**Kick-off: 80 mm four-jaw independent lathe chuck**

Model engineers and repair shops with small bench lathes ask us for a chuck that holds what a self-centring one can't: square bar, uneven castings and work set off centre. They centre it with a dial indicator, one jaw at a time. We plan 3,000 a year at a middle price.

**Fit.** It bolts to the standard adapter for this size: flange 80 mm across, spigot 55 mm by 3 mm high, four M6 screws on a 66 mm circle reaching up to 10 mm into the chuck. The rim matches the flange. The chuck stands no more than 65 mm off the flange, weighs no more than 1.7 kg, and clears a 140 mm swing at every working setting. Bar of 19 mm must pass right through.

**Work.** Bar from 6 to 35 mm, discs up to 80 mm held by the outside, and rings held by bores from 40 to 80 mm, all without buying a second set of jaws.

**Use.**
- 10 N m on a common hand key gives at least 2.5 kN at a jaw, at any working setting.
- Clockwise closes. The grip stays when the key is taken out.
- The user can creep a jaw by 0.05 mm, yet go from closed to 35 mm in seven turns or fewer.
- Speeds go up to 3,000 r/min.

**Surroundings.** Swarf, coolant and indifferent oiling. Owners must be able to strip the chuck, clean it and replace worn drive parts with hand tools.

**Making it.** We are a workholding maker with a small iron foundry. Cutters and reamers should be stock sizes where possible. One fitter assembles at a bench, and his press gives 10 kN at most.

---

**What the loads ask for**

Each jaw needs its own drive. The work pushes a jaw outward with 2.5 kN, well above the drive, so the jaw also tries to tip. With the chuck gripping a bore, the push reverses. Speed adds little: a jaw of about 88 g with its centre of mass 38.5 mm out pulls 0.088 × 0.0385 × 314² = 330 N at 3,000 r/min.

The mount fixes the back: a 55 mm recess, 3.5 mm deep for the 3 mm spigot, and four M6 threads 12 mm deep. They lie at 45 degrees to the jaws, where the body is solid. The through hole is 22 mm.

**A screw under each jaw**

A radial screw under each slot meshes with teeth in the jaw's underside. It has the room between the through hole and the rim: 27 mm, from 12 to 39 mm off the chuck's axis. Opposite screws are 24 mm apart, so bar passes between them.

The thread is square, 15 mm across with a 3 mm lead. From closed to 35 mm is 15 mm of travel, or five turns, and 0.05 mm is 6 degrees of key. The lead angle is 4 degrees, below the 5.7 degree friction angle at a coefficient of 0.1, so the jaw holds with the key out. A 6 mm lead would halve the turns, but its angle of about 8 degrees could let the screw run back. The screw stays in place while the jaw travels, so clockwise closing needs a left-hand thread.

**Holding the screw lengthwise**

The obvious way is a threaded plug in the rim, behind the screw's end. But the jaws must leave at the rim to be turned round, and the screw's bore is open to the slot on top, so the plug would have an incomplete thread. A 5 mm plug would also shorten the screw by at least 4 mm.

Instead, a fork comes up from the back and stands in a neck in the screw. Its blade is 5.9 mm thick in a 6 mm neck, which leaves 0.1 mm of end play. Its prongs end 1.1 mm below the jaw.

The neck is 8 mm in diameter. A 9 mm neck would be stronger but would cost about a third of the thrust face, which is only some 35 mm². I estimate the most thrust that 10 N m can give at 4.7 kN, so the face carries 4,700 / 35 = 134 MPa and must be hard and greased.

The neck sits 23 mm from the chuck's axis. The key socket sets that: its drill point ends 1.5 mm short of the neck.

**Guiding the jaw**

Two ribs in each slot run in grooves along the jaw's flanks. The slot's 15 mm mouth guides the 14.96 mm jaw sideways, close to the work. The ribs, 6.5 mm high in 6.54 mm grooves, take the tipping. With work bearing 31 mm above the screw's axis and the teeth about 7 mm above it, 2.4 kN × 24 mm = 58 N m. At the widest setting the forces on the guide's two ends are about 13.3 mm apart, so each is about 4.4 kN. At a coefficient of 0.1 their friction takes 0.9 kN of the 3.3 kN that I estimate the screw gives the jaw at 10 N m, which leaves the 2.4 kN.

The heights add up from the back: recess, fork head, 4 mm of iron under the screw's bore, the bore centred at 21 mm, then undercut, ribs and mouth. That gives a 42 mm body.

**One set of jaws for all work**

Bolted top jaws would be easy to swap, but the web between the flank grooves is 8 mm, and an M5 hole would leave 1.5 mm each side. I choose a solid jaw that goes in either way round.

Nose inward, it grips bar on its tall end and ring bores on two steps. Turned round, the steps grip discs. The step faces are hollow arcs of 40 and 27.5 mm radius about one centre, so they fit 80 and 55 mm discs along the whole arc. The jaw is 38 mm long; it needs 36.5 mm to cover the screw's outer end when closed.

I set the widest working position with the nose 17.5 mm from the axis, which 35 mm bar needs. Four fifths of the screw then lie under the jaw, and 15.5 mm of the jaw stands outside the rim. At 21 mm the guide would be shorter and the grip on bar 2.3 kN instead of 2.4 kN.

Each jaw carries two lines down both flanks, where work can't hide them, 21.8 mm from either end. Beside the slot the rim is 39.3 mm off the axis, so the outer line reaches it at the widest position whichever way round the jaw sits.

**Materials and making**

*Body:* austempered ductile iron EN-GJS-900-8, sand cast, austempered, then turned, drilled, slotted and ground. Grey iron is the cheaper choice, but I estimate 240 MPa at the fork seats from the thrust alone, about where a common grey iron breaks, and the press fit adds up to 130 MPa. Untreated EN-GJS-600-3 yields at 370 MPa, which leaves no reserve at the tightest fit. The austempered grade yields at about 580 MPa in a casting this thick, 1.6 times the load. It costs copper and nickel in the melt, so that it hardens through, a bought heat treatment, and carbide tools. The iron grows in the treatment, so all cutting comes after it. The screw bores are reamed before the slots open them. Slots run right across, so a T-slot cutter can pass through. Bores of 14, 15 and 16 mm are stock reamer sizes, though the fork seats need H6, finer than the usual H7.

*Jaws:* 16MnCr5, milled from bar, limit lines included, case hardened and ground. A small disc cutter, tilted 4 degrees, mills the thread teeth from the open underside.

*Screws:* 42CrMo4, turned, threaded, broached, hardened, ground on the crests and blackened. The socket takes an 8 mm hexagon key and leaves 1.6 mm of wall at the thread root. A 10 mm key would leave 0.4 mm.

*Forks:* 16MnCr5, turned, tapped and milled, with the blade case hardened and the fits ground.

The chuck has thirteen pieces, all made here. The 8 mm key and four M6 mounting screws are bought and supplied loose.

**Putting it together**

1. Grease the bores and guides, and slide in each screw until its neck is over the fork hole.
2. Push the fork up by hand until its prongs enter the neck, which squares it. Then press it until the head meets its step.
3. Check that the screws turn freely.
4. Enter each jaw at the rim and wind it in.

For stripping, an M5 thread in the fork's tail takes a puller.

**Check against the brief**

The model that follows still lacks the lower jaw called for below, which holds up its release.

- Mount and rim: met, with the mount sizes above, the M6 threads on a 66 mm circle and a rim of 80 mm like the flange. The four fork seats notch the recess wall, so the spigot locates on four arcs of about 60 degrees.
- Bar through: met, 22 mm bore for 19 mm bar.
- Height: met, 58.5 mm of the 65 mm allowed. Mass: met, about 1.45 kg against 1.7 kg.
- Swing: met, 2 × (17.5 + 38) = 111 mm at the widest setting, under 140 mm.
- Bar: met, 5 to 35 mm. Discs: met, up to 87 mm. Ring bores: met, about 34 to 87 mm.
- Square, uneven and off-centre work: met; each jaw moves alone.
- Grip of 2.5 kN from 10 N m: missed at the widest setting. I estimate 2.7 kN closed but 2.4 kN wide open, where 2.5 kN takes about 10.4 N m. A disc on the top step gets less still, about 2.3 kN: it bears about 35 mm above the screw's axis, which makes the 24 mm arm 28 mm. The limit can't come in further, because 35 mm bar needs it, so the jaw must be lower; how much has to be worked out for such a disc, and it costs depth of step.
- Clockwise closing: met. Holding without the key: met on lead angle; to be tested under cutting vibration.
- Seven turns: met, five. Creeping 0.05 mm: to be tested. Reversing a jaw takes up as much as 0.3 mm of play first.
- 3,000 r/min: the jaw's pull is about 14% of the lowest grip; balance is to be tested.
- Stripping with hand tools: to be tested. I estimate 5 kN to draw a fork and as much to press it back, and the chuck must come off its adapter first.
- Fitter's press: the same 5 kN is within 10 kN; to be tested.
- Swarf and coolant: to be tested. Nothing is sealed, and the thrust face is greased through the slot with the jaw out.
- Stock cutters and reamers: met for the bores' sizes, but the fork seats need finer reamers than the usual H7; the jaw's tooth cutter is a special size.
- Middle price: not costed; the body's heat treatment and harder cutting add to it.
- 3,000 a year with one fitter: not shown; his time per chuck has to be worked out.

Two weak spots remain. A pipe on the key will damage the iron at the fork seats: twice the torque makes 2 × 240 MPa from thrust plus up to 130 MPa from the fit, 610 MPa against a yield of about 580 MPa. The instructions must forbid the pipe. And a jaw has no outward stop, because it must come out, so the user has to keep to the limit lines. Both stay open: it must be settled before release whether a warning and the lines are enough. If not, the fork seats must be made stronger and the jaw needs a removable stop.

design.py (build123d, millimetres) builds the pieces and their assembly, and ends with product, the parts list, where each made piece names the folder of its shop programs. Its other words: bodies: what moves as one, the first standing still; joins: how the copies of a body hold; joints: a tree, each at 0 in the pose drawn; stops: copies that meet at the end of a range; couples: gears, screws, belts and cables; order: each copy with the way it comes from, and how far; show: about six seconds of the product at work; comes_out: pulls right out; part_of: the larger machine; yearly: how many are made in a year; spec: the ratings, loads, sizes and flows of such a product.

FILE: design.py
"""Four-jaw independent lathe chuck, 80 mm: a body, four reversible jaws, four screws and four thrust forks."""

from math import radians, sqrt, tan

from build123d import *


# Body
BODY_D, BODY_H = 80, 42
FACE_CHAMFER, BACK_CHAMFER = 1.5, 1
BORE_D = 22
RECESS_D, RECESS_H = 55, 3.5  # short cylindrical mount of the JB/T 6566 series, 55 H7
BOLT_CIRCLE, BOLT_D, BOLT_DEPTH = 66, 6, 12  # 4 x M6 of the same mount
TAP_DRILL_D, TAP_DRILL_DEPTH = 5, 16  # ends flat, without the drill's point
MOUTH_CHAMFER = 0.5  # on the recess and the bore
RING_RADII, RING_DEPTH = (17, 24.5, 32), 1  # V-shaped setting rings
JAWS = 4
AXIS_Z, SEAT_D, SEAT_CHAMFER = 21, 15, 0.4  # the screws' plain bores

# Guides; heights are measured from the screw's axis
SLOT_W, RIB_GAP, UNDERCUT_W = 15, 9, 16
UNDERCUT_Z, RIB_LOW, RIB_HIGH = 5, 11, 17.5
RIB_CHAMFER, RIB_LEAD_IN = 0.8, 0.5  # at the rim: on the upright edge, and above and below
GUIDE_PLAY = 0.04

# Left-hand square thread, 15 x 3
LEAD, LEAD_ANGLE = 3, 4
THREAD_GAP = 1.6  # the same groove in screw and jaw
SCREW_ROOT_D, NUT_BORE_D = 12.5, 12.8
NUT_ROOT_D, NUT_ROOT_Z = 14.5, 0.5  # the jaw's tooth gaps, centred just above the screw's axis

# Jaw; x from the nose, heights from the screw's axis
JAW_L, JAW_W, WEB_W = 38, SLOT_W - GUIDE_PLAY, 8
GROOVE_LOW, GROOVE_HIGH = RIB_LOW - GUIDE_PLAY / 2, RIB_HIGH + GUIDE_PLAY / 2
GROOVE_FILLET, GROOVE_CHAMFER = 0.5, 0.5  # the chamfer clears the corner above the rib
JAW_FOOT, JAW_TOP = UNDERCUT_Z + 0.3, 37.5
NOSE_W, HEEL_W = 5, 4  # lands between the 45 degree bevels
STEP_CENTRE = 52  # risers and pads are arcs about this point
STEP_H, PAD_H = 6.5, 1
RISER_RADII, PAD_RADII = (40, 27.5), (32.5, 21)
RISER_TOPS = (JAW_TOP, JAW_TOP - STEP_H)
HEEL_TOP = JAW_TOP - 2 * STEP_H
RISER_GROOVE_DROP, RISER_GROOVE_DEPTH = 2.5, 0.6
RELIEF_D, RELIEF_SET = 2, 0.5  # slanted grinding relief at the foot of each riser
TOOTH_PITCH, TOOTH_DEPTH = 4.3, 1.3
HEEL_GROOVES = [HEEL_TOP - TOOTH_PITCH * (k + 1) for k in range(3)]
NOSE_GROOVES = [JAW_TOP - 3 - TOOTH_PITCH * k for k in range(6)]
JAW_CHAMFER = 0.6
NUT_MOUTH_D = 17
TOOTH_GAPS, HEEL_GAP = range(LEAD, JAW_L, LEAD), JAW_L - THREAD_GAP / 2  # the last takes off the thin end tooth
NOSE_AT = 3  # from the chuck's axis: whole leads short of the screw, so that the threads mesh
WIDEST_AT = 17.5  # the jaw's inner end from the chuck's axis at the widest working setting, for 35 mm bar
LIMIT_LINE_AT = sqrt((BODY_D / 2) ** 2 - (SLOT_W / 2) ** 2) - WIDEST_AT  # from either end: the outer line then meets the rim beside the slot
LIMIT_LINE_DEPTH = 0.3

# Operating screw; x from its inner end
SCREW_D, SCREW_L, SCREW_AT = SEAT_D - 0.05, 27, 12
SCREW_CHAMFER = 1.5
NECK_D, NECK_W, NECK_FILLET = 8, 6, 0.8
NECK_FLARE = 1  # trims the thread ends beside the neck
SOCKET_AF, SOCKET_MOUTH_D = 8.1, 10  # takes the 8 mm hexagon key of ISO 2936
SOCKET_DEPTH, PILOT_D, PILOT_DEPTH = 8, 8.2, 10

# Thrust fork in its stepped seat; z from its tail
FORK_AT, HEAD_HOLE_D, SHANK_HOLE_D = 23, 16, 14  # H6; the recess locates on the four arcs between these holes
FORK_STOP_Z, STOP_CHAMFER = 9.5, 0.3  # the step that the head is pressed against
FORK_FIT = 0.02  # at the most, on head and shank
HEAD_D, SHANK_D = HEAD_HOLE_D + FORK_FIT, SHANK_HOLE_D + FORK_FIT
HEAD_L, SHANK_TOP, FORK_L = 5.8, 12.2, 21.5
FORK_Z = FORK_STOP_Z - HEAD_L
BLADE_D, BLADE_T = SHANK_HOLE_D - 0.2, NECK_W - 0.1  # enters the neck before the fit bites
BLADE_FILLET, BLADE_CHAMFER, TIP_CHAMFER = 1, 0.6, 1.5  # the blade's chamfer leads it in and clears the neck's fillets
NOTCH_W, SADDLE_W, NOTCH_Z = NECK_D + 0.4, SEAT_D + 0.4, AXIS_Z - FORK_Z
LEAD_IN, LEAD_IN_L, FORK_CHAMFER = 0.1, 0.4, 0.2
RUN_OUT_D, RUN_OUT_W = SHANK_HOLE_D - 0.4, 1  # for the grinding wheel
PULLER_D, PULLER_DEPTH = 5, 5.5  # M5, for drawing the fork out
PULLER_DRILL_D, PULLER_DRILL_DEPTH = 4.2, 7.2
NECK_X = FORK_AT - SCREW_AT

DRILL_POINT = tan(radians(20))  # height over radius of a 140 degree point


def thread_turn():
    """One turn of the screw's left-hand groove about X. Its middle is uppermost, at x = 0."""
    with BuildPart() as groove:
        with BuildLine() as path:
            Helix(LEAD, LEAD, SCREW_ROOT_D / 2, lefthand=True)
        with BuildSketch(Plane.XZ):
            with Locations((SCREW_ROOT_D / 2, 0)):
                Rectangle(LEAD / 2, THREAD_GAP, align=(Align.MIN, Align.CENTER))
        sweep(path=path.line, is_frenet=True)
    return Plane.YZ * Pos(Z=-LEAD / 2) * Rot(Z=-90) * groove.part


def arc_x(radius, y):
    """Where an arc about the centre of the jaw's steps passes y."""
    return STEP_CENTRE - sqrt(radius ** 2 - y ** 2)


def make_body():
    r, bore_r, recess_r = BODY_D / 2, BORE_D / 2, RECESS_D / 2
    with BuildPart() as body:
        with BuildSketch(Plane.XZ):
            Polygon((recess_r, 0), (r, 0), (r, BODY_H), (bore_r, BODY_H), (bore_r, RECESS_H), (recess_r, RECESS_H), align=None)
            chamfer(vertices().sort_by_distance((r, BODY_H))[0], FACE_CHAMFER)
            chamfer(vertices().sort_by_distance((r, 0))[0], BACK_CHAMFER)
            chamfer([vertices().sort_by_distance(at)[0] for at in ((recess_r, 0), (bore_r, RECESS_H))], MOUTH_CHAMFER)
            with Locations([(ring, BODY_H) for ring in RING_RADII]):
                RegularPolygon(RING_DEPTH, 4, mode=Mode.SUBTRACT)
        revolve(axis=Axis.Z)

        # Screw bores, chamfered at the rim
        slot_planes = [plane.shift_origin((0, 0, AXIS_Z)) for plane in (Plane.YZ, Plane.XZ)]
        for plane in slot_planes:
            with BuildSketch(plane):
                Circle(SEAT_D / 2)
            extrude(amount=BODY_D, both=True, mode=Mode.SUBTRACT)
        rim = faces().filter_by(GeomType.CYLINDER).sort_by(SortBy.AREA)[-1]
        chamfer(rim.edges().filter_by(GeomType.BSPLINE), SEAT_CHAMFER)

        # Jaw slots, with ribs whose ends lead the jaw in
        for plane in slot_planes:
            with BuildSketch(plane):
                for width, low, high in ((UNDERCUT_W, UNDERCUT_Z, RIB_LOW), (RIB_GAP, RIB_LOW, RIB_HIGH), (SLOT_W, RIB_HIGH, BODY_H - AXIS_Z)):
                    with Locations((0, (low + high) / 2)):
                        Rectangle(width, high - low)
            extrude(amount=BODY_D, both=True, mode=Mode.SUBTRACT)
        rib_z = AXIS_Z + (RIB_LOW + RIB_HIGH) / 2
        rib_ends = edges().filter_by(Axis.Z).filter_by_position(Axis.Z, rib_z - 1, rib_z + 1)
        chamfer(rib_ends.sort_by_distance((0, 0, rib_z))[-2 * JAWS:], RIB_CHAMFER)
        arcs = edges().filter_by(GeomType.CIRCLE).filter_by_position(Axis.Z, AXIS_Z + RIB_LOW - 1, AXIS_Z + RIB_HIGH + 1)
        chamfer(arcs.group_by(SortBy.RADIUS)[-1], RIB_LEAD_IN)

        # Fork seats and mounting threads, from the back
        with Locations(Plane.YX), PolarLocations(FORK_AT, JAWS):
            CounterBoreHole(SHANK_HOLE_D / 2, HEAD_HOLE_D / 2, FORK_STOP_Z, AXIS_Z)
        chamfer(edges().filter_by_position(Axis.Z, FORK_STOP_Z - 0.1, FORK_STOP_Z + 0.1).filter_by(GeomType.CIRCLE).group_by(SortBy.RADIUS)[0], STOP_CHAMFER)
        with Locations(Plane.YX), PolarLocations(BOLT_CIRCLE / 2, JAWS, start_angle=45):
            CounterBoreHole(TAP_DRILL_D / 2, BOLT_D / 2, BOLT_DEPTH, TAP_DRILL_DEPTH)
    return body.part


def make_jaw():
    half = JAW_W / 2
    with BuildPart() as jaw:
        with BuildSketch(Plane.XY.offset(JAW_FOOT)):
            Rectangle(JAW_L, JAW_W, align=(Align.MIN, Align.CENTER))
            chamfer(vertices().group_by(Axis.X)[0], half - NOSE_W / 2)
            chamfer(vertices().group_by(Axis.X)[-1], half - HEEL_W / 2)
        extrude(amount=JAW_TOP - JAW_FOOT)

        # Two hollow steps, each with a raised pad that seats the work
        step_plane, step_axis = Plane.XZ.shift_origin((STEP_CENTRE, 0, 0)), Axis((STEP_CENTRE, 0, 0), (0, 0, 1))
        with BuildSketch(step_plane):
            for riser, pad, top in zip(RISER_RADII, PAD_RADII, RISER_TOPS):
                tread, seat = top - STEP_H, top - STEP_H + PAD_H
                Polygon((0, tread), (pad - PAD_H, tread), (pad, seat), (riser, seat), (riser, top - JAW_CHAMFER), (riser + JAW_CHAMFER, top), (0, top), align=None)
        revolve(axis=step_axis, mode=Mode.SUBTRACT)
        chamfer(faces().filter_by(Plane.XY).filter_by_position(Axis.Z, HEEL_TOP - 1, JAW_TOP + 1).edges().filter_by(GeomType.LINE), JAW_CHAMFER)
        for riser, top in zip(RISER_RADII, RISER_TOPS):
            with BuildSketch(Plane.XY.offset(top)):
                with Locations([(arc_x(riser, half), side * half) for side in (1, -1)]):
                    RegularPolygon(JAW_CHAMFER, 4)
            extrude(amount=PAD_H - STEP_H, mode=Mode.SUBTRACT)

        # A gripping groove in each riser, and a relief at its foot
        with BuildSketch(step_plane):
            for riser, top in zip(RISER_RADII, RISER_TOPS):
                with Locations((riser, top - RISER_GROOVE_DROP)):
                    RegularPolygon(RISER_GROOVE_DEPTH, 4)
                x, z = riser - RELIEF_SET, top - STEP_H + PAD_H - RELIEF_SET
                SlotArc(Edge.make_line((x, z), (x - RELIEF_D, z + RELIEF_D)), RELIEF_D)
        revolve(axis=step_axis, mode=Mode.SUBTRACT)

        # Serrations across nose and heel
        with BuildSketch(Plane.XZ):
            with Locations([(0, z) for z in NOSE_GROOVES] + [(JAW_L, z) for z in HEEL_GROOVES]):
                RegularPolygon(TOOTH_DEPTH, 4)
        extrude(amount=half, both=True, mode=Mode.SUBTRACT)

        # Guide grooves
        with BuildSketch(Plane.YZ):
            with Locations([(side * half, (GROOVE_LOW + GROOVE_HIGH) / 2) for side in (1, -1)]):
                RectangleRounded(JAW_W - WEB_W, GROOVE_HIGH - GROOVE_LOW, GROOVE_FILLET)
            with Locations([(side * half, GROOVE_HIGH) for side in (1, -1)]):
                RegularPolygon(GROOVE_CHAMFER, 4)
        extrude(amount=JAW_L, mode=Mode.SUBTRACT)

        # Limit lines down both flanks, from the guide grooves to the height of the heel
        with BuildSketch(Plane.XY.offset(GROOVE_HIGH)):
            with Locations([(x, side * half) for x in (LIMIT_LINE_AT, JAW_L - LIMIT_LINE_AT) for side in (1, -1)]):
                RegularPolygon(LIMIT_LINE_DEPTH, 4)
        extrude(amount=HEEL_TOP - GROOVE_HIGH, mode=Mode.SUBTRACT)

        # Sector of a nut with teeth at the lead angle, countersunk at both ends so that the jaw enters either way round
        bore_r, mouth_r = NUT_BORE_D / 2, NUT_MOUTH_D / 2
        with BuildSketch():
            Polygon((0, 0), (JAW_L, 0), (JAW_L, mouth_r), (JAW_L - mouth_r + bore_r, bore_r), (mouth_r - bore_r, bore_r), (0, mouth_r), align=None)
        revolve(axis=Axis.X, mode=Mode.SUBTRACT)
        with Locations([Pos(x, 0, NUT_ROOT_Z) * Rot(Z=-LEAD_ANGLE) for x in (*TOOTH_GAPS, HEEL_GAP)]):
            Cylinder(NUT_ROOT_D / 2, THREAD_GAP, rotation=(0, 90, 0), mode=Mode.SUBTRACT)
    return jaw.part


def make_screw():
    r, pilot_r, mouth_r = SCREW_D / 2, PILOT_D / 2, SOCKET_MOUTH_D / 2
    with BuildPart() as screw:
        Cylinder(r, SCREW_L, rotation=(0, 90, 0), align=(Align.CENTER, Align.CENTER, Align.MIN))
        chamfer(edges().filter_by(GeomType.CIRCLE), SCREW_CHAMFER)
        groove = thread_turn()
        for x in range(0, SCREW_L + 2 * LEAD, LEAD):
            add(Pos(X=x - LEAD / 2) * groove, mode=Mode.SUBTRACT)

        # Neck for the fork, and the key socket in its countersunk pilot hole
        with BuildSketch():
            wall = [(NECK_W / 2, NECK_D / 2), (NECK_W / 2, r - NECK_FLARE), (NECK_W / 2 + 2 * NECK_FLARE, r + NECK_FLARE)]
            with Locations((NECK_X, 0)):
                Polygon(*wall, *[(-x, y) for x, y in reversed(wall)], align=None)
            fillet(vertices().group_by(Axis.Y)[0], NECK_FILLET)
            floor = SCREW_L - PILOT_DEPTH
            Polygon((floor - pilot_r * DRILL_POINT, 0), (SCREW_L, 0), (SCREW_L, mouth_r), (SCREW_L - mouth_r + pilot_r, pilot_r), (floor, pilot_r), align=None)
        revolve(axis=Axis.X, mode=Mode.SUBTRACT)
        with BuildSketch(Plane.YZ.offset(SCREW_L)):
            RegularPolygon(SOCKET_AF / 2, 6, major_radius=False)
        extrude(amount=-SOCKET_DEPTH, mode=Mode.SUBTRACT)
    return screw.part


def make_fork():
    head_r, shank_r, blade_r, run_out_r = HEAD_D / 2, SHANK_D / 2, BLADE_D / 2, RUN_OUT_D / 2
    with BuildPart() as fork:
        with BuildSketch(Plane.XZ):
            Polygon((0, 0), (head_r, 0), (head_r, HEAD_L - LEAD_IN_L), (head_r - LEAD_IN, HEAD_L),
                    (run_out_r, HEAD_L), (run_out_r, HEAD_L + RUN_OUT_W), (shank_r, HEAD_L + RUN_OUT_W),
                    (shank_r, SHANK_TOP - LEAD_IN_L), (blade_r, SHANK_TOP), (blade_r, FORK_L), (0, FORK_L), align=None)
            chamfer(vertices().sort_by_distance((head_r, 0))[0], FORK_CHAMFER)
            chamfer(vertices().sort_by_distance((blade_r, FORK_L))[0], TIP_CHAMFER)
        revolve(axis=Axis.Z)
        with Locations(Plane.YX):
            CounterBoreHole(PULLER_DRILL_D / 2, PULLER_D / 2, PULLER_DEPTH, PULLER_DRILL_DEPTH)
        with Locations((0, 0, PULLER_DRILL_DEPTH)):
            Cone(PULLER_DRILL_D / 2, 0, PULLER_DRILL_D / 2 * DRILL_POINT, align=(Align.CENTER, Align.CENTER, Align.MIN), mode=Mode.SUBTRACT)

        # The blade stands in the screw's neck and the notch straddles it; beside the blade the shank rises round the thread as a saddle
        blade_face, upward = Plane.YZ.offset(BLADE_T / 2), Edge.make_line((0, NOTCH_Z), (0, 2 * FORK_L))
        with BuildPart(mode=Mode.SUBTRACT):
            with BuildSketch(blade_face):
                SlotArc(upward, SADDLE_W)
            extrude(amount=head_r)
            fillet(faces().sort_by(Axis.X)[0].edges(), BLADE_FILLET)
            with BuildSketch(Plane.YZ):
                SlotArc(upward, NOTCH_W)
            extrude(amount=BLADE_T / 2)
            with BuildSketch(blade_face):
                SlotArc(upward, NOTCH_W + 2 * BLADE_CHAMFER)
            extrude(amount=-BLADE_CHAMFER, taper=45)
            mirror(about=Plane.YZ)
        with BuildSketch(Plane.XZ):
            with Locations([(side * BLADE_T / 2, FORK_L) for side in (1, -1)]):
                RegularPolygon(BLADE_CHAMFER, 4)
        extrude(amount=head_r, both=True, mode=Mode.SUBTRACT)
    return fork.part


STATIONS = [Rot(Z=360 / JAWS * k) for k in range(JAWS)]

if __name__ == "__main__":
    body, jaw, screw, fork = make_body(), make_jaw(), make_screw(), make_fork()
    assembly = Compound(children=[
        Location() * body,  # Body-1
        *[station * Pos(NOSE_AT, 0, AXIS_Z) * jaw for station in STATIONS],  # Jaw
        *[station * Pos(SCREW_AT, 0, AXIS_Z) * screw for station in STATIONS],  # Operating screw
        *[station * Pos(FORK_AT, 0, FORK_Z) * fork for station in STATIONS],  # Thrust fork
    ])

OUTWARD = {1: [1, 0, 0], 2: [0, 1, 0], 3: [-1, 0, 0], 4: [0, -1, 0]}
JAW_IN = NOSE_W - 2 * NOSE_AT  # against its neighbours as set; with the others drawn back a jaw runs on past the axis
JAW_OUT = SCREW_AT + SCREW_L - NOSE_AT - 2 * LEAD  # no stop: about one more turn frees the jaw for reversing
JAW_OPEN = WIDEST_AT - NOSE_AT  # the widest setting for work, shown by the limit lines
JAW_RANGE = [JAW_IN, JAW_OUT]
PER_MM = 360 / LEAD  # degrees of the key
KEY_RANGE = [mm * PER_MM for mm in JAW_RANGE]  # a screw without its jaw turns all round
KEY_TORQUE = 10  # rated, in newton metres
GRIP = 2500  # newtons a jaw; greased, the rated torque gives about 2700 closed and, at the widest setting, 2400 on bar and 2300 on a disc on the top step

product = {
    "name": "Four-jaw independent lathe chuck, 80 mm",
    "yearly": 3000,
    "part_of": "lathe",
    "pieces": {
        "Body": {"folder": "body", "material": "austempered ductile iron", "finish": "ground steel"},
        "Jaw": {"folder": "jaw", "material": "case-hardening steel 16MnCr5", "finish": "ground steel"},
        "Operating screw": {"folder": "screw", "material": "alloy steel 42CrMo4", "finish": "blackened steel"},
        "Thrust fork": {"folder": "fork", "material": "case-hardening steel 16MnCr5", "finish": "ground steel"},
    },
    "bodies": {
        "body": ["Body-1", *[f"Thrust fork-{n}" for n in OUTWARD]],
        **{f"screw {n}": [f"Operating screw-{n}"] for n in OUTWARD},
        **{f"jaw {n}": [f"Jaw-{n}"] for n in OUTWARD},
    },
    "joins": [[f"Thrust fork-{n}", "Body-1", "press"] for n in OUTWARD],
    "joints": [
        *[{"name": f"key {n}", "type": "hinge", "on": "body", "moves": f"screw {n}", "at": [FORK_AT * way[0], FORK_AT * way[1], AXIS_Z], "axis": way, "range": KEY_RANGE}
          for n, way in OUTWARD.items()],
        *[{"name": f"slide {n}", "type": "slide", "on": "body", "moves": f"jaw {n}", "at": [FORK_AT * way[0], FORK_AT * way[1], AXIS_Z + RIB_LOW], "axis": way, "range": JAW_RANGE, "comes_out": True}
          for n, way in OUTWARD.items()],
    ],
    "couples": [{"follows": f"slide {n}", "drive": f"key {n}", "ratio": 1 / PER_MM, "left": True, "between": [f"Jaw-{n}", f"Operating screw-{n}"]} for n in OUTWARD],
    "stops": [{"joint": f"slide {n}", "at": JAW_IN, "between": [f"Jaw-{n}", f"Jaw-{n % JAWS + 1}"]} for n in OUTWARD],
    "order": [
        {"put": ["Body-1"]},
        *[{"put": [f"Operating screw-{n}"], "from": way, "travel": BODY_D / 2} for n, way in OUTWARD.items()],
        {"put": [f"Thrust fork-{n}" for n in OUTWARD], "from": [0, 0, -1], "travel": FORK_Z + FORK_L + 1},  # pushed in by hand until the neck squares the blade, then pressed home
        *[{"put": [f"Jaw-{n}"], "from": way, "travel": BODY_D / 2} for n, way in OUTWARD.items()],  # each is wound in by turning its screw
    ],
    "show": [
        {"move": {f"key {n}": JAW_OPEN * PER_MM for n in OUTWARD}, "seconds": 2},
        {"move": {"key 1": 6 * PER_MM, "key 3": 6 * PER_MM}, "seconds": 1.3},
        {"move": {"key 4": 4 * PER_MM, "key 2": 14 * PER_MM}, "seconds": 1.3},
        {"move": {f"key {n}": 0 for n in OUTWARD}, "seconds": 1.4},
    ],
    "spec": {
        "size": [2 * (NOSE_AT + JAW_L), 2 * (NOSE_AT + JAW_L), AXIS_Z + JAW_TOP],
        "grams": 1450,
        "mates": [["Body-1", f"M{BOLT_D}"], ["Body-1", f"PCD {BOLT_CIRCLE}"]],
        "work": [{"drive": "key 1", "by": "hand", "out": "slide 1", "travel": JAW_OPEN, "newtons": GRIP}],
        "loads": [{"on": "Jaw-1", "newtons": GRIP, "way": OUTWARD[1], "at": [NOSE_AT, 0, AXIS_Z + JAW_TOP - STEP_H]}, {"joint": "key 1", "newton_metres": KEY_TORQUE}],
    },
}
